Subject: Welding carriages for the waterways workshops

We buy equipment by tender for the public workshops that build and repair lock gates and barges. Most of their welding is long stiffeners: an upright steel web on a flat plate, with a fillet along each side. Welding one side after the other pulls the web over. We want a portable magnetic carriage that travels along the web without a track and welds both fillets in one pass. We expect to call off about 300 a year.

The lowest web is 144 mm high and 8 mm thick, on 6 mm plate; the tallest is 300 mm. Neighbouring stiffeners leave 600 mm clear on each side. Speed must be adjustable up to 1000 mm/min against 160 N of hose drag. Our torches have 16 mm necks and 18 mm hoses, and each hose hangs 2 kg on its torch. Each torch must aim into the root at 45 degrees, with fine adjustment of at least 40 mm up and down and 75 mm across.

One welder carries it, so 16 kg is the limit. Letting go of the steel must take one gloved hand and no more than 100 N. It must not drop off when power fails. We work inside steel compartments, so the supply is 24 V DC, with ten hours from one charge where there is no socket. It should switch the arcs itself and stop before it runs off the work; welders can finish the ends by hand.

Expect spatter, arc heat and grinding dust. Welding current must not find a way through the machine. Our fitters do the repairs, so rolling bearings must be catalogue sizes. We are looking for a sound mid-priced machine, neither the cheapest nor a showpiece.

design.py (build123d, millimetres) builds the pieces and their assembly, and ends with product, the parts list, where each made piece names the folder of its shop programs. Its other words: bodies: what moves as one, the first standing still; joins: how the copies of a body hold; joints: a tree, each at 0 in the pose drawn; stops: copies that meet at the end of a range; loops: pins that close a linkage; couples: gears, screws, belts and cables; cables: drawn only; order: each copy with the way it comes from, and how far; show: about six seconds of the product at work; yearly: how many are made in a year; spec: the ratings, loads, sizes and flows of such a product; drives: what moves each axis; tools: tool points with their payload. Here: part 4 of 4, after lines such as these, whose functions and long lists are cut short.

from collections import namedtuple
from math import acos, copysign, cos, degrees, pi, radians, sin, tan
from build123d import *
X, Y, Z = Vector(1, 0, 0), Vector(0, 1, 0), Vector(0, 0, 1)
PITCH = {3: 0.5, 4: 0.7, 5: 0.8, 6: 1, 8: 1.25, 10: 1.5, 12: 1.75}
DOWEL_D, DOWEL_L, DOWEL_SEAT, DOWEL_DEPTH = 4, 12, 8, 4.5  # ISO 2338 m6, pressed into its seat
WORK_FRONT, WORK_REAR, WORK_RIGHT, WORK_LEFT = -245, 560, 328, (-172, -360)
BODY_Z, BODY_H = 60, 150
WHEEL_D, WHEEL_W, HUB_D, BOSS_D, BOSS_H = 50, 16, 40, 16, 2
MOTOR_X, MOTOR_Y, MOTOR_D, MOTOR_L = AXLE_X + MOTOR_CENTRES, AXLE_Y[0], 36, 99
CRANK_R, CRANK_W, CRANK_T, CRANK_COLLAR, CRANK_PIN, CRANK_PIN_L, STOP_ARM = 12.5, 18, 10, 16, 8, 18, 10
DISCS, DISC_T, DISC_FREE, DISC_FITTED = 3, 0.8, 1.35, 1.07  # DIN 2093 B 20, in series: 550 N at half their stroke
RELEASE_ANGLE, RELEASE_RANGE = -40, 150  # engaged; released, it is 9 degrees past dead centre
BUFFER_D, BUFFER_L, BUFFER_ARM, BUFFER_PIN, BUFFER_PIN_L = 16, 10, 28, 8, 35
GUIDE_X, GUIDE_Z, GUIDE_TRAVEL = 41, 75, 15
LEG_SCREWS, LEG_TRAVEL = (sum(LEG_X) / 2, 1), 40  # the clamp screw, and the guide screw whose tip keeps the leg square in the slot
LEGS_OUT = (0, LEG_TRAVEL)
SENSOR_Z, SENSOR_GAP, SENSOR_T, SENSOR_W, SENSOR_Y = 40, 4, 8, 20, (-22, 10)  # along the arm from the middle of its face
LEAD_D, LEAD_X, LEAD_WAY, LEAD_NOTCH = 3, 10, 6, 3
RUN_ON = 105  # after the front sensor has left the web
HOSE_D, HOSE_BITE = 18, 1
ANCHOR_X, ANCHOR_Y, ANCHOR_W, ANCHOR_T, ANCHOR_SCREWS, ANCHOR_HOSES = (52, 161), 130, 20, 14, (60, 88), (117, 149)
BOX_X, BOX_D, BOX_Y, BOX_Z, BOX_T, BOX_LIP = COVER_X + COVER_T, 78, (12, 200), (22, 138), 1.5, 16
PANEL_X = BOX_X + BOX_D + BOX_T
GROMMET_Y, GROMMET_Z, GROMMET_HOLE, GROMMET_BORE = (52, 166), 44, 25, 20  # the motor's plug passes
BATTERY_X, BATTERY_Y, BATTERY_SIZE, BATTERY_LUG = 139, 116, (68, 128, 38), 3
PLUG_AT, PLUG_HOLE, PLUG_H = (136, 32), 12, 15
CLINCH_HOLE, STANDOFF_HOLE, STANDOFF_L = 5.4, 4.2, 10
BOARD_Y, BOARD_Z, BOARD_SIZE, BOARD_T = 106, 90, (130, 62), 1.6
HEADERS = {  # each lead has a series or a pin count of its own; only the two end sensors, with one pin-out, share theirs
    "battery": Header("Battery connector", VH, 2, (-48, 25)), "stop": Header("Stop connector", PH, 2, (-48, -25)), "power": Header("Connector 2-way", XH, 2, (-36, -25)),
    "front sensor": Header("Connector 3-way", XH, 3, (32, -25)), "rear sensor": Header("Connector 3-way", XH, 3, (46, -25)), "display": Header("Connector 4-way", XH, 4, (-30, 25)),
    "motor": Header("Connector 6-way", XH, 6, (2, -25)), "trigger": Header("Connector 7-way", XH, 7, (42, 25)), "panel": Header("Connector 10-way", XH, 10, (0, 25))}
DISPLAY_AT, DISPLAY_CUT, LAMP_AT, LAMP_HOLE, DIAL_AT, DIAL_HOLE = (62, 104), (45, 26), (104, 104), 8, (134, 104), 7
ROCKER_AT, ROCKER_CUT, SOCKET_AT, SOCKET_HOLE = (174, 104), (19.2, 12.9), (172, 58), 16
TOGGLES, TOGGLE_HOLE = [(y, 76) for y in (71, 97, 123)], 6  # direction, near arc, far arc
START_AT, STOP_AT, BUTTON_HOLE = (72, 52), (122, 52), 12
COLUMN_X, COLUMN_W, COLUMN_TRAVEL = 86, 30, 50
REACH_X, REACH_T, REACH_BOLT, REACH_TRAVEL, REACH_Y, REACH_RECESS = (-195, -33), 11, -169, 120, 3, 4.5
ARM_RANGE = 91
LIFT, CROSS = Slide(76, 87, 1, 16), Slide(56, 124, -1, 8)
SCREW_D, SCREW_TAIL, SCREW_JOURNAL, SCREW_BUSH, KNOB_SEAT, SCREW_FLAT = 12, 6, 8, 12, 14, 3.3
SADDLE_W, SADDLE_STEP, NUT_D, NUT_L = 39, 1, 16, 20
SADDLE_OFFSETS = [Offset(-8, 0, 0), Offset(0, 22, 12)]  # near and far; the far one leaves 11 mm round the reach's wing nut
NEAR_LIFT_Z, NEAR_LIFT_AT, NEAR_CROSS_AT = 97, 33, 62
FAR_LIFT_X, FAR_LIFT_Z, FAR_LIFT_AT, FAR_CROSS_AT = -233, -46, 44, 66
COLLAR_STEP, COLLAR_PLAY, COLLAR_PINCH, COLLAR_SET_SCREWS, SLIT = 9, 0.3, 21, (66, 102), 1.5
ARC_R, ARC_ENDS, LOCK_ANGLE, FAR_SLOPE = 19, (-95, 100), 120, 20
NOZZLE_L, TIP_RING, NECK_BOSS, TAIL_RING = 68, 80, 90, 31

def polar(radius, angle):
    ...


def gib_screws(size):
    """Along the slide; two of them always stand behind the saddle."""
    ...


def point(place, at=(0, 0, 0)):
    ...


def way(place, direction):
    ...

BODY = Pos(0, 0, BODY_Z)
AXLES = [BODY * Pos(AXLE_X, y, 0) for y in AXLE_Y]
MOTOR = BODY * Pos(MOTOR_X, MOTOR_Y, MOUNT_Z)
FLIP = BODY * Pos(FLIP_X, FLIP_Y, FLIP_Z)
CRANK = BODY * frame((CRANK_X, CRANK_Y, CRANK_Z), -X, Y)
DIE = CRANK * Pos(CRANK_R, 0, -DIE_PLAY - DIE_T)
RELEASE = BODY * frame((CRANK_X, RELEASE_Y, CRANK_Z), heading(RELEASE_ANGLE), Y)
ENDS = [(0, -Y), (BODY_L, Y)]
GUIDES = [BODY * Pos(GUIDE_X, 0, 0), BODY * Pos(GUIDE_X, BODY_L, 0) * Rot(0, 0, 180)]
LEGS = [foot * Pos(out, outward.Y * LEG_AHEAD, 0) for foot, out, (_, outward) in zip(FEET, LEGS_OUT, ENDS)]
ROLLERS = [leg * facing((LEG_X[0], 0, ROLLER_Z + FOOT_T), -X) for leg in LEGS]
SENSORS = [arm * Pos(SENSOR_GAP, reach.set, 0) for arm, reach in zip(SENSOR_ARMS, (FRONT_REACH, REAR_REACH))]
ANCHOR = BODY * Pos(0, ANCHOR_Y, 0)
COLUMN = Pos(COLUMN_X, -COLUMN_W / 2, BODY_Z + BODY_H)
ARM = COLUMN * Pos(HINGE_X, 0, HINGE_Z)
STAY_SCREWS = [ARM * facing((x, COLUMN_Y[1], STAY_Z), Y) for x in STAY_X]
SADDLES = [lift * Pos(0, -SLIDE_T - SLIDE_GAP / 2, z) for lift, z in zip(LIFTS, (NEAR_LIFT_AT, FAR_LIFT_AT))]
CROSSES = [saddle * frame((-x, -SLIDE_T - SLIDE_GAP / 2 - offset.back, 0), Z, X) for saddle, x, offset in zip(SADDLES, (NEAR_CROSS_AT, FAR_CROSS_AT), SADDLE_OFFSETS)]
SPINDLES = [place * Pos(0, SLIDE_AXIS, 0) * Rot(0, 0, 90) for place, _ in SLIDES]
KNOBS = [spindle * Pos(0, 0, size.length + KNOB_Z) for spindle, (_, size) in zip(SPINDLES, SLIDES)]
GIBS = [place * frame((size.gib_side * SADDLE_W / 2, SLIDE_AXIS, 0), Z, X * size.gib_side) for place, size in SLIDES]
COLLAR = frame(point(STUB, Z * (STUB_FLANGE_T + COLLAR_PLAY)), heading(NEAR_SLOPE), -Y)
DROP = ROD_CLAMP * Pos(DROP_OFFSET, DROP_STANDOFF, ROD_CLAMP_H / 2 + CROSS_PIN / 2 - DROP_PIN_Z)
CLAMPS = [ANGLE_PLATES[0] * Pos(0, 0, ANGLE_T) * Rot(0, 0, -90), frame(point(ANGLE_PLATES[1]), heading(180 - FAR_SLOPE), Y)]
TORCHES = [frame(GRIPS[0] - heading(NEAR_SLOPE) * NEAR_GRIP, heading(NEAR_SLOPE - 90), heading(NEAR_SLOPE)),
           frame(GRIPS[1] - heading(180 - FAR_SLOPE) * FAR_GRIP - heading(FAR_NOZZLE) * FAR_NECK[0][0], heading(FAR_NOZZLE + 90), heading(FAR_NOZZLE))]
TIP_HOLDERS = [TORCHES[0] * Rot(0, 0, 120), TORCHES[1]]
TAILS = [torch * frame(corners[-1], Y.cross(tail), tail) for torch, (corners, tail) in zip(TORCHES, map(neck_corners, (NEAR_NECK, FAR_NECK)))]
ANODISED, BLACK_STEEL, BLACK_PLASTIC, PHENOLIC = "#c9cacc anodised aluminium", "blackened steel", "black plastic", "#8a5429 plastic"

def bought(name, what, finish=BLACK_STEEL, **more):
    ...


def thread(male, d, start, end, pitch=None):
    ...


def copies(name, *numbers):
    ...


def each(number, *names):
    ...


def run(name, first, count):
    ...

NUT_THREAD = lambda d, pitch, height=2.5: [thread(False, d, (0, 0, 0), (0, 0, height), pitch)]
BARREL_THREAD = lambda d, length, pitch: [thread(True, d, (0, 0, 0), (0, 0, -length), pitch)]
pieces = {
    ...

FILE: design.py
    **bought("Tip holder", "MIG tip holder and gas diffuser 350 A", "brass", material="brass C360",
             threads=[thread(False, 10, Z * (NOZZLE_L + 1), Z * TIP_RING, 1), thread(True, 12, Z * 56, Z * NOZZLE_L, 1), thread(False, 6, Z * 28, Z * 36), thread(False, 5, (0, 5, NOZZLE_L + 6), (0, 10, NOZZLE_L + 6))]),
    **bought("Nozzle", "MIG gas nozzle 350 A with insulator", "chrome", material="copper", grams=60, threads=[thread(False, 12, Z * 56, Z * NOZZLE_L, 1)]),
    **bought("Contact tip", "MIG contact tip M6, 1.2 mm wire", "copper", material="copper", threads=[thread(True, 6, Z * 28, Z * 35)]),
    **bought("Torch tail", "MIG neck fitting 350 A", "brass", material="brass C360", threads=BARREL_THREAD(10, 10, 1)),
    **bought("Tail O-ring", "ORING 8x2", "#d8451f rubber"),

    **bought("Battery", "lithium battery pack 24 V 6 Ah with protection, thermistor and charge socket", "#1c1c1e plastic", material="PC-ABS V0", grams=780),
    **bought("Battery plug", "keyed 2-pole panel connector M12 with plug, 24 V 7 A", "#8fa3e8 plastic", material="PA6", grams=12, threads=BARREL_THREAD(PLUG_HOLE, 8, 0.75)),
    **bought("Grommet", "rubber grommet 20 x 25", "black rubber", material="rubber"),
    **{k: v for h in HEADERS.values() for k, v in bought(h.piece, f"JST {h.series.name} header and plug, {h.ways}-way, {h.series.amps} A", "white plastic", material="PA6").items()},
    **bought("Speed display", "3-digit LED panel display 48 x 29, 5 V, snap-in", "#3a0d0d plastic", material="ABS", grams=18),
    **bought("Power switch", "SWITCH rocker", BLACK_PLASTIC),
    **bought("Toggle switch", "miniature toggle switch, M6 bush, 24 V 3 A", "steel", material="PA6", grams=5, threads=[thread(True, TOGGLE_HOLE, Z * 0, Z * 7, 0.75)]),
    **bought("Toggle nut", "panel nut M6x0.75", "steel", material="steel", threads=NUT_THREAD(TOGGLE_HOLE, 0.75)),
    **bought("Speed potentiometer", "potentiometer 10k, M7 bush", "steel", material="steel", grams=10, threads=[thread(True, DIAL_HOLE, Z * 0, Z * 6, 0.75)]),
    **bought("Potentiometer nut", "panel nut M7x0.75", "steel", material="steel", threads=NUT_THREAD(DIAL_HOLE, 0.75)),
    **bought("Speed dial", "push-on pointer knob 22, bore 6", BLACK_PLASTIC, material="ABS"),
    **bought("Power lamp", "LED panel lamp M8, 5 V 10 mA", "#f0a020 plastic", material="PC", threads=BARREL_THREAD(LAMP_HOLE, 10, 0.75)),
    **bought("Lamp nut", "panel nut M8x0.75", "steel", material="steel", threads=NUT_THREAD(LAMP_HOLE, 0.75)),
    **bought("Start button", "push button M12, normally open, 24 V 3 A", "#1f9a4a plastic", material="PC", threads=BARREL_THREAD(BUTTON_HOLE, 14, 0.75)),
    **bought("Stop button", "latching stop button M12, normally closed, 24 V 3 A", "#c0281e plastic", material="PC", threads=BARREL_THREAD(BUTTON_HOLE, 14, 0.75)),
    **bought("Button nut", "panel nut M12x0.75", "steel", material="steel", threads=NUT_THREAD(BUTTON_HOLE, 0.75)),
    **bought("Trigger socket", "GX16 6-pole keyed panel socket, 24 V 5 A", "chrome", material="zinc", grams=14, threads=BARREL_THREAD(SOCKET_HOLE, 8, 1)),
    **bought("Socket nut", "panel nut M16x1", "steel", material="steel", threads=NUT_THREAD(SOCKET_HOLE, 1)),

    **{k: v for name, size in {
        "Lower end screw": "ISO4762 M4x12", "Cover screw": "ISO10642 M4x12", "Catch screw": "ISO4762 M4x20", "Handle screw": "ISO4762 M6x16", "Chain guide screw": "ISO4762 M6x20",
        "Cheek screw": "ISO4762 M4x16", "Rear cheek screw": "ISO4762 M5x16", "Motor screw": "ISO10642 M3x12", "Bridge screw": "ISO10642 M3x12", "Sprocket set screw": "ISO4026 M4x6",
        "Tension arm screw": "ISO10642 M6x20", "Backing screw": "ISO4762 M5x25", "Bracket screw": "ISO4762 M4x20",
        "Bar screw": "ISO4762 M4x12", "Box screw": "ISO7380 M4x8", "Board screw": "ISO7380 M3x6", "Panel screw": "ISO7380 M4x6", "Damper screw": "ISO7380 M4x8",
        "Post screw": "ISO10642 M5x16", "Lift side screw": "ISO4762 M5x20", "Corner screw": "ISO4762 M4x25", "Head screw": "ISO4762 M5x25", "Link screw": "ISO4762 M5x10",
        "Knob set screw": "ISO4026 M4x6", "Block screw": "ISO4762 M3x16", "Anchor screw": "ISO4762 M5x20", "Hose rest screw": "ISO7380 M3x12",
        "Stub screw": "ISO10642 M5x12", "Pinch screw": "ISO4762 M6x20", "Collar set screw": "ISO4026 M6x10", "Rod clamp screw": "ISO10642 M5x16",
        "Rod plate screw": "ISO7380 M5x20", "Torch set screw": "ISO4026 M5x5"}.items() for k, v in bought(name, size).items()},
    **{k: v for name, size in {
        "Upper end screw": "ISO4762 M4x12", "Belly screw": "ISO7380 M3x8", "Foot screw": "ISO7380 M5x12", "Leg screw": "ISO4017 M5x10", "Leg washer": "ISO7089 M5", "Clinch nut": "CLINCH M4",
        "Standoff": "STANDOFF M3x10", "Riser washer": "ISO7089 M6", "Reach bolt": "ISO4017 M6x30", "Reach washer": "ISO7089 M6", "Reach wing nut": "DIN315 M6",
        "Collar plate screw": "ISO7380 M5x12", "Plate washer": "ISO7089 M5", "Pivot washer": "DIN137 M5",
        "Lock screw": "ISO7380 M5x16", "Mount screw": "ISO4017 M5x16", "Mount washer": "ISO7089 M5", "Sensor arm screw": "ISO7380 M3x16", "Sensor screw": "ISO7380 M3x6",
        "Plate screw": "ISO7380 M3x12", "Riser nut": "ISO4032 M6", "Arm washer": "ISO7089 M8"}.items()
       for k, v in bought(name, size, "zinc steel").items()},
    **{k: v for name in ("End dowel", "Cheek dowel", "Bridge dowel", "Backing dowel") for k, v in bought(name, f"ISO2338 {DOWEL_D}x{DOWEL_L}", "steel").items()},
    **{k: v for name in ("Crank pin", "Stop pin") for k, v in bought(name, f"ISO2338 {CRANK_PIN}x{CRANK_PIN_L}", "steel").items()},
    **bought("Buffer pin", f"ISO2338 {BUFFER_PIN}x{BUFFER_PIN_L}", "steel"),
}


def put(names, towards=None, travel=40, **more):
    return {"put": names, **({"from": list(towards), "travel": travel} if towards is not None else {}), **more}


def group(name, *steps):
    return {"group": name, "steps": list(steps)}


def axle_steps(n, keys, wheels):
    return [put(copies("Axle", n)), put(copies("Key", keys, keys + 1), X, 8), put([f"@wheel {wheels}"], -Z, 35), put([f"@wheel {wheels + 1}"], Z, 85),
            put(copies("Axle spacer", n), Z, 60), put(copies("Key", keys + 2), X, 8), put(copies("Axle sprocket", 2 * n - 1), Z, 45)]


def bearing_steps(n):
    return [put(each(k, "Bearing inner ring", "Bearing outer ring"), side, 12) for k, side in ((n, -Z), (n + 2, Z))]


def end_dowel_steps(first):
    return [put(run("End dowel", first + 2 * k, 2), outward, 12) for k, (_, outward) in enumerate(ENDS)]


def guide_groups(n, arm):
    """One end's leg, its guide and its sensor arm."""
    return [
        group(f"leg {n}", put(copies("Roller leg", n)), put(copies("Leg washer", n), -Z, 45), put(copies("Leg screw", n), -Z, 45),
              put(copies("Guide roller", n), -X, 15), put(copies("Roller screw", n), -X, 30)),
        group(f"guide {n}", put(copies("Guide bar", n)), put(copies("Guide foot", n), -Z, 10), put(run("Bar screw", 2 * n - 1, 2), -Z, 20),
              put([f"@leg {n}"], -Z, 15), put(copies("Foot screw", n), Z, 15)),
        group(f"sensor {n}", put(copies(arm)), put(copies("End sensor", n), -X, 12), put(run("Sensor screw", 2 * n - 1, 2), X, 12))]


def gib_steps(name, n, place, size):
    count = len(gib_screws(size))
    return [put(copies(name, n), way(place, X), size.length + 10), put(run(f"{name} screw", count * (n - 1) + 1, count), way(place, Z), size.gib_screw + 4)]


def gib_copies(name, n, size):
    return [copy for step in gib_steps(name, n, Pos(), size) for copy in step["put"]]


def guide_steps(n, outward):
    return [put([f"@sensor {n}"], outward, 10), put(run("Sensor arm screw", 2 * n - 1, 2), outward, 15),
            put([f"@guide {n}"], outward, 25), put(copies("Guide bracket", n), outward, 25), put(run("Bracket screw", 4 * n - 3, 4), outward, 30), put(copies("Guide wing screw", n), outward, 12)]


def slide_groups(n, saddle_name, holder, holder_screw):
    """Builds one pair of crossed slides, with the stub or the rod clamp on its cross housing."""
    along, back = way(CROSSES[n - 1], Z), way(CROSSES[n - 1], Y)
    return [
        group(f"saddle {n}", put(copies(saddle_name)), put(copies("Slide nut", n), Z, 25), put(copies("Slide nut", n + 2), -along, 25)),
        group(f"lift block {n}", put(copies("Lift block", n)), put(copies("Screw bush", n), -Z, 15)),
        group(f"cross block {n}", put(copies("Cross block", n)), put(copies("Screw bush", n + 2), -along, 15)),
        group(f"cross housing {n}", put(copies("Cross housing", n)), put(copies(holder), back, 10), put(run(holder_screw, 1, 2), -back, 40),
              put(copies("Cross plate", n), -along, 10), put(run("Plate screw", 4 * n + 5, 4), -along, 15)),
        group(f"slides {n}", put(copies("Lift housing", n)), put(copies("Lift plate", n), -Z, 10), put(run("Plate screw", 4 * n - 3, 4), -Z, 15),
              put(run("Lift rod", 2 * n - 1, 2), Z, 95), put([f"@saddle {n}"], Z, 85), put(copies("Lift screw", n), Z, 100),
              *gib_steps("Lift gib", n, GIBS[n - 1], LIFT), put([f"@lift block {n}"], Z, 30),
              put(run("Block screw", 4 * n - 3, 4), Z, 20), put(copies("Lift knob", n), Z, 18), put(copies("Knob set screw", n), way(KNOBS[n - 1], X), 12),
              put(run("Cross rod", 2 * n - 1, 2), along, 115), put(copies("Cross screw", n), along, 115), put([f"@cross housing {n}"], -along, 155),
              *gib_steps("Cross gib", n, GIBS[n + 1], CROSS), put([f"@cross block {n}"], along, 30),
              put(run("Block screw", 4 * n + 5, 4), along, 20), put(copies("Cross knob", n), along, 18), put(copies("Knob set screw", n + 2), way(KNOBS[n + 1], X), 12))]


def holder_groups(n, neck):
    mouth, up, along = way(TORCHES[n - 1], -Z), way(CLAMPS[n - 1], Z), way(CLAMPS[n - 1], X)
    return [
        group(f"tail {n}", put(copies("Torch tail", n)), put(copies("Tail O-ring", n), way(TAILS[n - 1], Z), 30)),
        group(f"torch {n}", put(copies(neck)), put(copies("Tip holder", n), mouth, 15), put(copies("Torch set screw", n), way(TIP_HOLDERS[n - 1], Y), 8),
              put(copies("Contact tip", n), mouth, 10), put(copies("Nozzle", n), mouth, 75), put([f"@tail {n}"], way(TAILS[n - 1], Z), 15)),
        group(f"clamp {n}", put(copies("Clamp base", n)), put(copies("Swing bolt", n), up, 15), put(copies("Swing pin", n), along, 40), put([f"@torch {n}"], up, 65),
              put(copies("Clamp lid", n), up, 45), put(copies("Lid pin", n), along, 40), put(copies("Star knob", n), up, 40))]


def holder_steps(n):
    up = way(CLAMPS[n - 1], Z)
    return [put([f"@clamp {n}"], up, 10), put(copies("Pivot washer", n), -up, 5), put(copies("Lock washer", n, n + 2), -up, 5), put(each(n, "Pivot screw", "Lock screw"), -up, 15)]


COLLAR_UP = way(COLLAR, Y)
order = [
    *[group(f"wheel {n}", put(copies("Wheel hub", n)), put(copies("Tyre", n), Z, 25)) for n in (1, 2, 3, 4)],
    group("front axle", *axle_steps(1, 1, 1), put(copies("Key", 4), X, 8), put(copies("Axle sprocket", 2), Z, 30), put(copies("Axle ring"), Z, 15), *bearing_steps(1)),
    group("rear axle", *axle_steps(2, 5, 3), put(copies("Axle sleeve"), Z, 30), *bearing_steps(2)),
    group("cheek", put(copies("Cheek")), put(copies("Flip bush"), Y, 12), put(copies("Cheek dowel", 1, 2), -Z, 12)),
    group("flip", put(copies("Flip plate")), put(copies("Flip shaft"), Y, 75), put(copies("Flip pin"), -X, 30), put(copies("Backing dowel", 1, 2), -X, 12)),
    group("web", put(copies("Crank web")), put(copies("Crank pin"), -Y, 12)),
    group("crank shaft", put(copies("Crank shaft")), *[put(copies("Disc spring", n), -Y, 30) for n in range(DISCS, 0, -1)], put(copies("Thrust washer", 2), -Y, 30)),
    group("rear cheek", put(copies("Rear cheek")), put(["Flip bush-2", "Stop pin-1"], -Y, 12), put(copies("Crank bush"), Y, 12), put(copies("Cheek dowel", 3, 4), -Z, 12),
          put(["@crank shaft"], Y, 25), put(copies("Thrust washer"), -Y, 15), put(["@web"], -Y, 12), put(copies("Web pin"), Z, 22), put(copies("Die block"), -Y, 12)),
    group("release", put(["@cheek"]), put(["@flip"], Y, 12), put(["@rear cheek"], Y, 15)),
    group("magnets", put(copies("Backing plate")), put(copies("Magnet"), Y, 65), put(copies("Magnet", 2), Y, 65)),
    group("gearmotor", put(["Gearmotor-1", "Gearmotor shaft-1"]), put(copies("Motor key"), X, 8)),
    group("bridge", put(copies("Bearing bridge")), put(each(1, "Bridge bearing inner ring", "Bridge bearing outer ring"), -Z, 8)),
    group("motor", put(copies("Motor mount")), put(copies("Bridge dowel", 1, 2), Z, 12), put(["@gearmotor"], -Z, 28), put(run("Motor screw", 1, 4), Z, 28), put(copies("Motor sprocket"), Z, 25),
          put(copies("Sprocket set screw"), -X, 16), put(["@bridge"], Z, 10), put(copies("Bridge screw", 1, 2), Z, 15)),
    group("tensioner", put(copies("Tension arm")), put(copies("Chain guide"), -Z, 10), put(copies("Tension arm screw"), Z, 25)),
    group("top", put(copies("Top plate")), *end_dowel_steps(5), put(copies("Carry handle"), Z, 10),
          put(copies("Handle screw", 1, 2), -Z, 25), put(["@tensioner"], -Z, 10), put(copies("Chain guide screw"), Z, 25)),
    group("rear end", put(copies("Rear plate")), put(copies("Crank bush", 2), -Y, 12), put(each(1, "Damper housing", "Damper rotor"), -Y, 10), put(copies("Damper screw", 1, 2), -Y, 20)),
    group("catch", put(copies("Catch block")), put(copies("Buffer pin"), Y, 28), put(copies("Buffer"), Y, 12)),

    *guide_groups(1, "Front sensor arm"), *guide_groups(2, "Rear sensor arm"),
    group("box", put(copies("Control box")), put(run("Clinch nut", 1, 4), -X, 8), put(copies("Clinch nut", 5, 6), -Z, 8), put(run("Standoff", 1, 4), -X, 15), put(copies("Grommet", 1, 2), X, 10),
          put(copies("Battery plug"), Z, 15), put(copies("Button nut", 3), -Z, 15)),
    group("board", put(copies("Controller board")), put(each(1, *dict.fromkeys(h.piece for h in HEADERS.values())) + copies("Connector 3-way", 2), X, 10)),
    group("panel", put(copies("Panel")), put(copies("End gasket"), Y, 10), put(copies("End gasket", 2), -Y, 10),
          put(["Speed display-1", "Power switch-1", "Power lamp-1", "Start button-1", "Stop button-1", "Trigger socket-1"], X, 25),
          put(run("Toggle switch", 1, len(TOGGLES)), -X, 20), put(["Lamp nut-1", "Button nut-1", "Button nut-2", "Socket nut-1", "Speed potentiometer-1"], -X, 22),
          put(copies("Potentiometer nut") + run("Toggle nut", 1, len(TOGGLES)), X, 18), put(copies("Speed dial"), X, 12)),
    *slide_groups(1, "Near saddle", "Stub", "Stub screw"), *slide_groups(2, "Far saddle", "Rod clamp", "Rod clamp screw"), *holder_groups(1, "Near torch neck"), *holder_groups(2, "Far torch neck"),
    group("near holder", put(copies("Collar")), put(copies("Pinch screw"), COLLAR_UP, 25), put(copies("Angle plate"), -COLLAR_UP, 15), put(copies("Plate washer", 1, 2), -COLLAR_UP, 5),
          put(copies("Collar plate screw", 1, 2), -COLLAR_UP, 15), *holder_steps(1)),
    group("hinge", put(copies("Column head")), put(copies("Hinge pin"), Y, 45)),
    group("swing arm", put(copies("Swing arm")), put(copies("Hinge bush"), Y, 30)),
    group("head", put(copies("Column riser")), put(copies("Corner block"), -X, 10), put(copies("Corner screw", 1, 2), -X, 30), put(["@hinge"], Z, 10), put(run("Head screw", 1, 4), Z, 30)),
    group("carriage",
          put(copies("Bottom plate")), *end_dowel_steps(1), put(["@release"], Z, 10), put(copies("Cheek screw", 1, 2) + copies("Rear cheek screw"), -Z, 20),
          put(["@front axle"], Z, 120), put(["@rear axle"], Z, 120), put(["@motor"], Z, 110), put(copies("Mount washer", 1, 2), Z, 20), put(copies("Mount screw", 1, 2), Z, 30),
          put(["@top"], Z, 40), put(copies("Front plate"), -Y, 10),
          put(["@rear end"], Y, 50), *[put(run(f"{row} end screw", n, 2), out, 20) for row in ("Lower", "Upper") for n, out in ((1, -Y), (3, Y))],
          put(copies("Axle chain"), in_place="threaded"), put(copies("Motor chain"), in_place="threaded"),
          put(["@magnets"], -X, 45), put(run("Backing screw", 1, 4), X, 55),
          put(copies("Belly plate"), -X, 20), put(copies("Belly screw"), -Y, 12), put(copies("Belly screw", 2), Y, 12),
          put(copies("Cover"), X, 10), put(run("Cover screw", 1, 4), X, 20), put(["@box"], X, 10), put(run("Box screw", 1, 4), X, 85), put(["@board"], X, 75), put(run("Board screw", 1, 4), X, 75),
          put(["@panel"], X, 85), put(run("Panel screw", 1, 4), X, 12), put(copies("Battery"), Z, 20), put(copies("Battery screw", 1, 2), Z, 45),
          put(copies("Hose anchor"), -Z, 10), put(copies("Anchor screw", 1, 2), -Z, 30), put(copies("Anchor cap"), X, 85), put(copies("Anchor wing screw"), -Z, 30),
          put(copies("Column post"), -Y, 15), put(run("Post screw", 1, 3), -Y, 40), put(copies("Tether eye"), X, 12), put(["@slides 1"], -Y, 40), put(copies("Lift side screw", 1, 2), -X, 25),
          *guide_steps(1, -Y), *guide_steps(2, Y), put(["@catch"], Y, 35), put(copies("Catch screw", 1, 2), Y, 25),
          put(copies("Release lever"), Y, 12), put(copies("Lever pin"), -way(RELEASE, Y), 28), put(copies("Release grip"), Y, 12),
          put(copies("Stub sleeve"), -Y, 30), put(["@near holder"], -Y, 30), *[put(copies("Collar set screw", n), way(COLLAR, (*polar(1, a), 0)), 14) for n, a in enumerate(COLLAR_SET_SCREWS, 1)],
          put(["@head"], Z, 155), put(copies("Riser nut"), X, 15), put(copies("Riser washer"), -X, 5), put(["Riser lever-1", "Riser wing screw-1"], -X, 33),
          put(["@swing arm"], -Y, 45), put(copies("Arm washer"), -Y, 15), put(copies("Arm lever"), -Y, 15), put(copies("Arm stay"), Y, 10), put(copies("Stay screw", 1, 2), Y, 15),
          put(copies("Sliding arm"), Z, 10), put(copies("Reach bolt"), Z, 40), put(copies("Reach washer"), -Z, 15),
          put(copies("Reach wing nut"), -Z, 15), put(copies("Link plate"), -Y, 10), put(run("Link screw", 1, 3), -Y, 18), put(["@slides 2"], Y, 40), put(run("Link screw", 4, 4), -Y, 18),
          put(copies("Hose pad"), Z, 10), put(copies("Hose rest"), Z, 10), put(copies("Hose rest screw", 1, 2), Z, 20), put(copies("Pinch screw", 2), Y, 30),
          put(copies("Drop rod"), -Z, 50), put(copies("Rod pin"), Y, 32), put(copies("Angle plate", 2), Y, 20), put(copies("Plate washer", 3, 4), Y, 5), put(copies("Rod plate screw", 1, 2), Y, 25),
          *holder_steps(2)),
    put(copies("Workpiece")), put(["@carriage"], Z, 170),
]


def held(*names):
    """The copies of these groups of the order."""
    steps = [step for entry in order if entry.get("group") in names for step in entry["steps"]]
    return [copy for step in steps for name in step["put"] for copy in (held(name[1:]) if name[0] == "@" else [name])]


def slide_bodies(side, n):
    return {f"{side} lift screw": each(n, "Lift screw", "Lift knob", "Knob set screw"),
            f"{side} saddle": held(f"saddle {n}"),
            f"{side} cross screw": each(n, "Cross screw", "Cross knob") + copies("Knob set screw", n + 2),
            f"{side} cross": held(f"cross housing {n}", f"cross block {n}") + run("Cross rod", 2 * n - 1, 2) + run("Block screw", 4 * n + 5, 4) + gib_copies("Cross gib", n, CROSS)}


moving = {
    **{axle: [c for c in held(axle) if not c.startswith("Bearing outer ring")] for axle in ("front axle", "rear axle")},
    "motor shaft": each(1, "Gearmotor shaft", "Motor key", "Motor sprocket", "Sprocket set screw", "Bridge bearing inner ring"),
    "crank": held("web") + each(1, "Crank shaft", "Web pin", "Damper rotor", "Release lever", "Lever pin", "Release grip") + run("Disc spring", 1, DISCS),
    "magnets": held("flip", "magnets") + run("Backing screw", 1, 4),
    "die block": copies("Die block"),
    **{f"{end} guide": each(n, "Guide bar", "Guide foot") + run("Bar screw", 2 * n - 1, 2) for n, end in ((1, "front"), (2, "rear"))},
    **{f"{end} leg": each(n, "Roller leg", "Leg washer", "Leg screw", "Foot screw", "Roller screw") for n, end in ((1, "front"), (2, "rear"))},
    "front roller": copies("Guide roller", 1), "rear roller": copies("Guide roller", 2),
    **slide_bodies("near", 1), **slide_bodies("far", 2),
    "collar": each(1, "Collar", "Pinch screw", "Angle plate") + [c for name in ("Plate washer", "Collar plate screw", "Collar set screw") for c in copies(name, 1, 2)],
    "near torch": held("clamp 1") + each(1, "Pivot screw", "Pivot washer", "Lock screw") + copies("Lock washer", 1, 3),
    "riser": held("head") + each(1, "Riser wing screw", "Riser lever", "Riser washer", "Riser nut", "Arm lever", "Arm washer") + copies("Stay screw", 2),
    "swing arm": each(1, "Swing arm", "Hinge bush", "Reach bolt", "Reach washer", "Reach wing nut", "Stay screw"),
    "stay": copies("Arm stay"),
    "sliding arm": each(1, "Sliding arm", "Link plate") + run("Link screw", 1, 7) + each(2, "Lift housing", "Lift plate") + held("lift block 2") + run("Lift rod", 3, 2) + run("Plate screw", 5, 4) + run("Block screw", 5, 4),
    "drop rod": each(1, "Drop rod", "Rod pin") + copies("Angle plate", 2) + copies("Plate washer", 3, 4) + copies("Rod plate screw", 1, 2),
    "far torch": held("clamp 2") + each(2, "Pivot screw", "Pivot washer", "Lock screw") + copies("Lock washer", 2, 4),
}
moving["sliding arm"] += gib_copies("Lift gib", 2, LIFT)
moving["near cross"] += copies("Stub sleeve")
moving["far cross"] += each(1, "Hose rest", "Hose pad") + copies("Hose rest screw", 1, 2) + copies("Pinch screw", 2)
bodies = {"workpiece": copies("Workpiece"), "carriage": [c for c in held("carriage") if not any(c in body for body in moving.values())], **moving}

joins = [
    *[[f"Tyre-{n}", f"Wheel hub-{n}", "overmould"] for n in (1, 2, 3, 4)],
    *[[f"Bearing inner ring-{n}", f"Axle-{2 - n % 2}", "press"] for n in (1, 2, 3, 4)],
    *[[c, host, "press"] for host, pressed in {
        "Bottom plate-1": run("End dowel", 1, 4), "Top plate-1": run("End dowel", 5, 4), "Cheek-1": ["Flip bush-1", *run("Cheek dowel", 1, 2)],
        "Rear cheek-1": ["Flip bush-2", "Crank bush-1", "Stop pin-1", *run("Cheek dowel", 3, 2)], "Rear plate-1": ["Crank bush-2"], "Motor mount-1": run("Bridge dowel", 1, 2),
        "Bearing bridge-1": ["Bridge bearing outer ring-1"], "Flip plate-1": ["Flip pin-1", *run("Backing dowel", 1, 2)], "Crank web-1": ["Crank pin-1", "Web pin-1"],
        "Release lever-1": ["Lever pin-1"], "Catch block-1": ["Buffer pin-1"], "Column head-1": ["Hinge pin-1"], "Swing arm-1": ["Hinge bush-1"]}.items() for c in pressed],
    ["Buffer-1", "Buffer pin-1", "glue"], *[[f"End gasket-{n}", "Panel-1", "glue"] for n in (1, 2)],
    *[[f"Magnet-{n}", "Backing plate-1", "glue"] for n in (1, 2)],
    *[[c, "Control box-1", "press"] for c in run("Clinch nut", 1, 6) + run("Standoff", 1, 4)],
    *[[c, "Controller board-1", "solder"] for c in held("board")[1:]],
    ["Speed display-1", "Panel-1", "snap"], ["Power switch-1", "Panel-1", "snap"], ["Speed dial-1", "Speed potentiometer-1", "press"],
    *[[f"Screw bush-{n}", f"{'Lift' if n < 3 else 'Cross'} block-{2 - n % 2}", "press"] for n in (1, 2, 3, 4)],
    *[[f"Slide nut-{n}", "Near saddle-1" if n % 2 else "Far saddle-1", "press"] for n in (1, 2, 3, 4)],
    ["Stub sleeve-1", "Stub-1", "glue"], ["Rod pin-1", "Drop rod-1", "press"],
    *[[f"{pin}-{n}", f"Clamp base-{n}", "press"] for pin in ("Lid pin", "Swing pin") for n in (1, 2)],
]


def joint(name, kind, on, moves, place, axis, span=None, **more):
    return {"name": name, "type": kind, "on": on, "moves": moves, "at": list(point(place)), "axis": list(axis), **({"range": list(span)} if span else {}), **more}


LEAD, ROLL = PITCH[SCREW_D] / 360, pi * WHEEL_D / 360  # mm a degree
# Each arc burns only while the sensor ahead of it sees steel. Toward -y the front sensor ends the near arc on the work; the carriage runs on by its encoder
# with the far arc alone, and stops with its roller 26 mm from the edge. Toward +y the rear sensor stops travel and both arcs, as far from the edge.
TRAVEL_SPAN = (WORK_FRONT - point(SENSORS[0]).Y - RUN_ON, WORK_REAR - point(SENSORS[1]).Y)
LIFT_SPANS = [(SADDLE_W / 2 - at - o.rise, LIFT.length - SADDLE_W / 2 - at - o.rise) for at, o in zip((NEAR_LIFT_AT, FAR_LIFT_AT), SADDLE_OFFSETS)]
CROSS_SPANS = [(at + o.shift + SADDLE_W / 2 - CROSS.length, at + o.shift - SADDLE_W / 2) for at, o in zip((NEAR_CROSS_AT, FAR_CROSS_AT), SADDLE_OFFSETS)]
FAR_LOCK = 180 - FAR_SLOPE - LOCK_ANGLE
FAR_ANGLE_SPAN = (ARC_ENDS[0] - FAR_LOCK, ARC_ENDS[1] - FAR_LOCK)
CLEAR_OF_WORK = {"column": COLUMN_TRAVEL, "reach": REACH_TRAVEL}
NEAR_UP, NEAR_OUT = {"near lift screw": -LIFT_SPANS[0][1] / LEAD}, {"near cross screw": CROSS_SPANS[0][1] / LEAD}


def slide_joints(side, n, on):
    lift, cross, along = LIFT_SPANS[n], CROSS_SPANS[n], way(CROSSES[n], Z)
    return [joint(f"{side} lift screw", "hinge", on, f"{side} lift screw", SPINDLES[n], Z, (-lift[1] / LEAD, -lift[0] / LEAD), **({"after": CLEAR_OF_WORK} if n else {})),
            joint(f"{side} lift", "slide", on, f"{side} saddle", SADDLES[n], Z, lift),
            joint(f"{side} cross", "slide", f"{side} saddle", f"{side} cross", SADDLES[n], along, cross),
            joint(f"{side} cross screw", "hinge", f"{side} cross", f"{side} cross screw", SPINDLES[n + 2], along, (cross[0] / LEAD, cross[1] / LEAD),
                  after=CLEAR_OF_WORK if n else {**NEAR_UP, "near work angle": 25})]


joints = [
    # There is no track: 650 N of the magnets keep the tyres on the web, and the weight keeps the rollers on the plate
    joint("travel", "slide", "workpiece", "carriage", AXLES[0], Y, TRAVEL_SPAN, lifts_off=True),
    joint("front axle", "hinge", "carriage", "front axle", AXLES[0], Z),
    joint("rear axle", "hinge", "carriage", "rear axle", AXLES[1], Z),
    joint("motor shaft", "hinge", "carriage", "motor shaft", MOTOR, Z, (-TRAVEL_SPAN[1] / ROLL, -TRAVEL_SPAN[0] / ROLL)),
    joint("magnet release", "hinge", "carriage", "crank", CRANK, -Y, (0, RELEASE_RANGE), holds_by=["Disc spring-1", "Thrust washer-2"]),
    joint("magnet flip", "hinge", "carriage", "magnets", FLIP, Y),
    joint("die block", "slide", "magnets", "die block", DIE, Z),
    *[joint(f"{end} guide", "slide", "carriage", f"{end} guide", GUIDES[n], Z, (0, GUIDE_TRAVEL), holds_by=each(n + 1, "Guide wing screw", "Guide bar")) for n, end in enumerate(("front", "rear"))],
    *[joint(f"{end} leg", "slide", f"{end} guide", f"{end} leg", LEGS[n], X, (-LEGS_OUT[n], LEG_TRAVEL - LEGS_OUT[n]), holds_by=each(n + 1, "Foot screw", "Guide foot"))
      for n, end in enumerate(("front", "rear"))],
    *[joint(f"{end} roller", "hinge", f"{end} leg", f"{end} roller", ROLLERS[n], X) for n, end in enumerate(("front", "rear"))],
    *slide_joints("near", 0, "carriage"),
    # Collar and clamps turn further than the work and the slides leave room for; these ranges are the room
    joint("near work angle", "hinge", "near cross", "collar", COLLAR, -Y, (-60, 25), after={**NEAR_UP, **NEAR_OUT}, holds_by=["Collar-1", "Stub sleeve-1"]),
    joint("near lead angle", "hinge", "collar", "near torch", CLAMPS[0], COLLAR_UP, (-59, 27), holds_by=["Lock washer-1", "Angle plate-1"]),
    joint("column", "slide", "carriage", "riser", COLUMN, Z, (0, COLUMN_TRAVEL), holds_by=["Riser nut-1", "Column post-1"]),
    joint("arm flip", "hinge", "riser", "swing arm", ARM, Y, (0, ARM_RANGE), holds_by=["Arm washer-1", "Swing arm-1"], after={"reach": REACH_TRAVEL}),
    joint("arm stay", "hinge", "swing arm", "stay", STAY_SCREWS[0], Y),
    joint("reach", "slide", "swing arm", "sliding arm", ARM, -X, (0, REACH_TRAVEL), holds_by=["Reach bolt-1", "Sliding arm-1"]),
    *slide_joints("far", 1, "sliding arm"),
    joint("far lead angle", "hinge", "far cross", "drop rod", DROP, Z, holds_by=["Rod clamp-1", "Drop rod-1"], after=CLEAR_OF_WORK),
    joint("far work angle", "hinge", "drop rod", "far torch", CLAMPS[1], -Y, FAR_ANGLE_SPAN, holds_by=["Lock washer-2", "Angle plate-2"], after=CLEAR_OF_WORK),
]

loops = [{"between": ["die block", "crank"], "at": list(point(DIE)), "axis": list(Y)},
         {"between": ["stay", "riser"], "type": "slot", "at": list(point(STAY_SCREWS[1])), "axis": list(Y), "along": list(X)}]
stops = [{"joint": "magnet release", "at": 0, "between": ["Release lever-1", "Buffer-1"]}, {"joint": "magnet release", "at": RELEASE_RANGE, "between": ["Crank web-1", "Stop pin-1"]}]

couples = [
    {"follows": "front axle", "drive": "motor shaft", "between": ["Axle sprocket-2", "Motor sprocket-1"], "belt": "Motor chain-1"},
    {"follows": "rear axle", "drive": "front axle", "between": ["Axle sprocket-3", "Axle sprocket-1"], "belt": "Axle chain-1"},
    {"follows": "travel", "drive": "front axle", "between": ["Workpiece-1", "Tyre-2"], "friction": True},
    *[{"follows": f"{side} lift", "drive": f"{side} lift screw", "ratio": -LEAD, "between": [f"Slide nut-{n}", f"Lift screw-{n}"]} for n, side in ((1, "near"), (2, "far"))],
    *[{"follows": f"{side} cross", "drive": f"{side} cross screw", "ratio": LEAD, "between": [f"Slide nut-{n + 2}", f"Cross screw-{n}"]} for n, side in ((1, "near"), (2, "far"))],
]


def cable(d, *stations, finish="black rubber"):
    """Stations are points in the body's frame, each with the cable's direction there."""
    return {"d": d, "finish": finish, "through": [["carriage", list(point(BODY, at)), list(Vector(along).normalized())] for at, along in stations]}


def pin_of(name, pin=None):
    """Where a wire leaves a connector of the board, or the middle of that connector."""
    _, series, ways, (u, v) = HEADERS[name]
    return Vector(BOX_X + STANDOFF_L + BOARD_T + series.mated, BOARD_Y + u + (0 if pin is None else (pin - (ways + 1) / 2) * series.pitch), BOARD_Z + v)


def to_board(name, y, z):
    """From the body through a grommet, and over to a connector."""
    start, end = Vector(BOX_X, y, z), pin_of(name)
    across = Vector(0, end.Y - start.Y, end.Z - start.Z)
    top = Vector(end.X + across.length / 2 - 8, (start.Y + end.Y) / 2, (start.Z + end.Z) / 2)
    return [(start - X * 4, X), (start + X * (top.X - start.X - across.length / 2), X), (top, across), (end, -X)]


def sensor_lead(n, *inside):
    """In a glass-silicone sleeve: along the groove of its arm, through the notch of the end plate, and behind that plate to a grommet."""
    (y, outward), tail = ENDS[n], point(SENSORS[n], (SENSOR_T / 2, SENSOR_Y[0], 0)) - Z * BODY_Z
    return cable(LEAD_D, (tail, -outward), ((LEAD_X, y - outward.Y * 3, SENSOR_Z), -outward), ((LEAD_X + 10, y - outward.Y * 13, SENSOR_Z), X), *inside, finish="grey plastic")


LOOP_X, LOOP_L, LOOP_TURNS_AT = (138, 153), 38, 142


def terminal(at, behind, side):
    return Vector(PANEL_X - behind, at[0] + side, at[1])


def wire(name, pin, at, behind, side=0, d=1.2, finish="red plastic"):
    """From a connector's pin to a terminal behind the panel, with a loop that lets the panel be drawn off."""
    start, end = pin_of(name, pin), terminal(at, behind, side)
    sense, (inner, outer), middle = 1 if max(start.Y, end.Y) < LOOP_TURNS_AT else -1, LOOP_X, (start.Z + end.Z) / 2
    turn, out = sense * (max(sense * start.Y, sense * end.Y) + LOOP_L), Y * sense
    return cable(d, (start, X), ((inner, start.Y + sense * 12, start.Z), out), ((inner, turn, middle), out), (((inner + outer) / 2, turn + sense * (outer - inner) / 2, middle), X),
                 ((outer, turn, middle), -out), ((outer, end.Y + sense * 12, end.Z), -out), (end, X), finish=finish)


def link(start, end):
    """The common return, from one terminal of the panel to the next."""
    return cable(1.2, (start, -X), ((LOOP_X[1] + 3, (start.Y + end.Y) / 2, (start.Z + end.Z) / 2), Vector(0, end.Y - start.Y, end.Z - start.Z)), (end, X), finish="black plastic")


def pair(name, pins, at, behind, apart=1.5):
    return [wire(name, pins[0], at, behind, -apart), wire(name, pins[1], at, behind, apart, finish="black plastic")]


# Rails: 24 V 3 A from the battery (J1) or the trigger socket's adapter pins (J2), joined by diodes, through a 3 A fuse and the power switch (J3);
# the adapter pulls in a relay (K3) that cuts the battery off, and the battery is charged at its own socket by a 29.4 V 2 A plug-in charger;
# 5 V 1 A from the board's converter; the drive rail is 24 V behind the stop button (J4), and feeds the motor bridge and both arc relays.
# Motor (0.38 A at the rated pull; limited to 0.53 A, the gearhead's peak torque) and its encoder: DRV8871 bridge and two counter inputs, J5, six cores of 0.34 mm2.
# The magnets are permanent and take no current: the carriage holds through a stop or a flat battery.
# End sensors (10 mA each): inputs at J7 and J8; a broken lead reads as the end of the work. Arc triggers: dry relay contacts, J2, to the trigger socket.
# Start button, direction and arc switches, speed dial and lamp: J9. Display: J10.
# Plugs: J1 is a JST VH (10 A), J4 a JST PH (2 A, for the drive rail's 0.55 A), and the others are JST XH (3 A).
RETURNS = [terminal(LAMP_AT, 14, 1.5), terminal(DIAL_AT, 10 + BOX_T, 4), *[terminal(at, 15 + BOX_T, 4) for at in TOGGLES[::-1]], terminal(START_AT, 18, 1.5)]
MOTOR_LEAD, BATTERY_BEND = Vector(*polar(1, 24), 0), 10
BATTERY_FRONT, PLUG_TOP = Vector(BATTERY_X, BATTERY_Y - BATTERY_SIZE[1] / 2, BOX_Z[1]), Vector(*PLUG_AT, BOX_Z[1] + PLUG_H)
cables = [
    cable(4, (Vector(MOTOR_X, MOTOR_Y, GROMMET_Z) + MOTOR_LEAD * (MOTOR_D / 2 - 0.3), MOTOR_LEAD), *to_board("motor", GROMMET_Y[0] - 5, GROMMET_Z)),
    sensor_lead(0, ((78, 13, SENSOR_Z), X), ((94, 33, 39), Y), ((BOX_X + 4, 48, 39), X), *to_board("front sensor", 48, 39)[1:]),
    sensor_lead(1, ((58, 180, SENSOR_Z), (1, -0.4, 0)), *to_board("rear sensor", 170, 40)),
    cable(4, (BATTERY_FRONT + Vector(-26, 0, 18), -Y), (BATTERY_FRONT + Vector(-28, -22, 24), (0, -1, 0.7)), (PLUG_TOP + Vector(-14, -8, 22), (1, 0.2, 0)), (PLUG_TOP, -Z)),  # slack to draw the plug
    *[cable(1.6, ((PLUG_AT[0] + side, PLUG_AT[1], BOX_Z[1] - 12), -Z), (pin_of("battery", pin) + (X - Y) * (BATTERY_BEND + side), Y),
            (pin_of("battery", pin), -X), finish=finish) for pin, side, finish in ((1, -2, "red plastic"), (2, 2, "black plastic"))],
    *pair("power", (1, 2), ROCKER_AT, 17), *pair("stop", (1, 2), STOP_AT, 18),
    wire("panel", 2, START_AT, 18, -1.5), *pair("panel", (9, 10), LAMP_AT, 14),
    *[wire("panel", pin, at, 15 + BOX_T, -4) for pin, at in enumerate(TOGGLES, 3)],
    *[wire("panel", pin, DIAL_AT, 10 + BOX_T, side) for pin, side in ((1, -4), (7, 0))],
    *map(link, RETURNS, RETURNS[1:]),
    *[wire("display", pin, DISPLAY_AT, 18, 2.5 * pin - 6) for pin in (1, 2, 3, 4)],
    *[wire("trigger", pin, SOCKET_AT, 12, 2 * pole - 7) for pole, pin in enumerate((1, 2, 4, 5, 6, 7), 1)],
]

product = {
    "name": "Two-torch magnetic fillet welding carriage",
    "yearly": 300,
    "pieces": pieces, "bodies": bodies, "joins": joins, "joints": joints, "loops": loops, "stops": stops, "couples": couples, "order": order,
    # 3300 rpm / 516 gives 6.4 rpm and 1000 mm/min; the gearhead's 4.5 and 7 N m give 160 and 245 N after the chains' losses
    "drives": [{"joint": "motor shaft", "by": ["Gearmotor-1", "Gearmotor shaft-1"], "rated": 4.5, "peak": 7, "speed": 38.4, "brake": False}],
    # The payload is each torch's hose, which hangs on its tail
    "tools": [{"on": f"Contact tip-{n + 1}", "at": list(point(TORCHES[n])), "payload_kg": 2} for n in (0, 1)],
    "cables": cables,
    "show": [
        {"move": {"front leg": LEG_TRAVEL, "arm flip": 45, "column": 25, "reach": 60, "near lift screw": -3600, "near cross screw": 2880, "near work angle": 10, "far cross screw": 2880}, "seconds": 1},
        {"move": {"arm flip": 0, "column": 0, "reach": 0, "near lift screw": -5 / LEAD, "near cross screw": 1440, "near work angle": 12}, "seconds": 1},
        {"move": {"far lift screw": 33 / LEAD, "far cross screw": -0.5 / LEAD, "far work angle": 7, "near cross screw": -24.5 / LEAD}, "seconds": 1},
        {"move": {"motor shaft": -300 / ROLL}, "seconds": 4, "steady": True}],
    "spec": {"grams": 13000 + 29800, "volts": 24, "watts": 24, "run_hours": 10,
             "work": [{"drive": "motor shaft", "by": "motor", "out": "travel", "travel": TRAVEL_SPAN[1] - TRAVEL_SPAN[0], "newtons": 160, "rated": 4500}],
             "flows": [{"of": "shielding gas", "bar": 0.1, "in": list(point(tail, Z * 55)), "out": list(point(torch, (5.3, 0, 4))), "bore": 1.5} for tail, torch in zip(TAILS, TORCHES)],
             "loads": [*[{"on": neck, "newtons": 20, "way": [0, 0, -1], "at": list(point(tail))} for neck, tail in zip(("Near torch neck-1", "Far torch neck-1"), TAILS)],
                       {"on": "Hose anchor-1", "newtons": 160, "way": [0, -1, 0], "at": list(point(ANCHOR, (ANCHOR_HOSES[1], 0, HOSE_BITE - HOSE_D / 2)))}]},
}
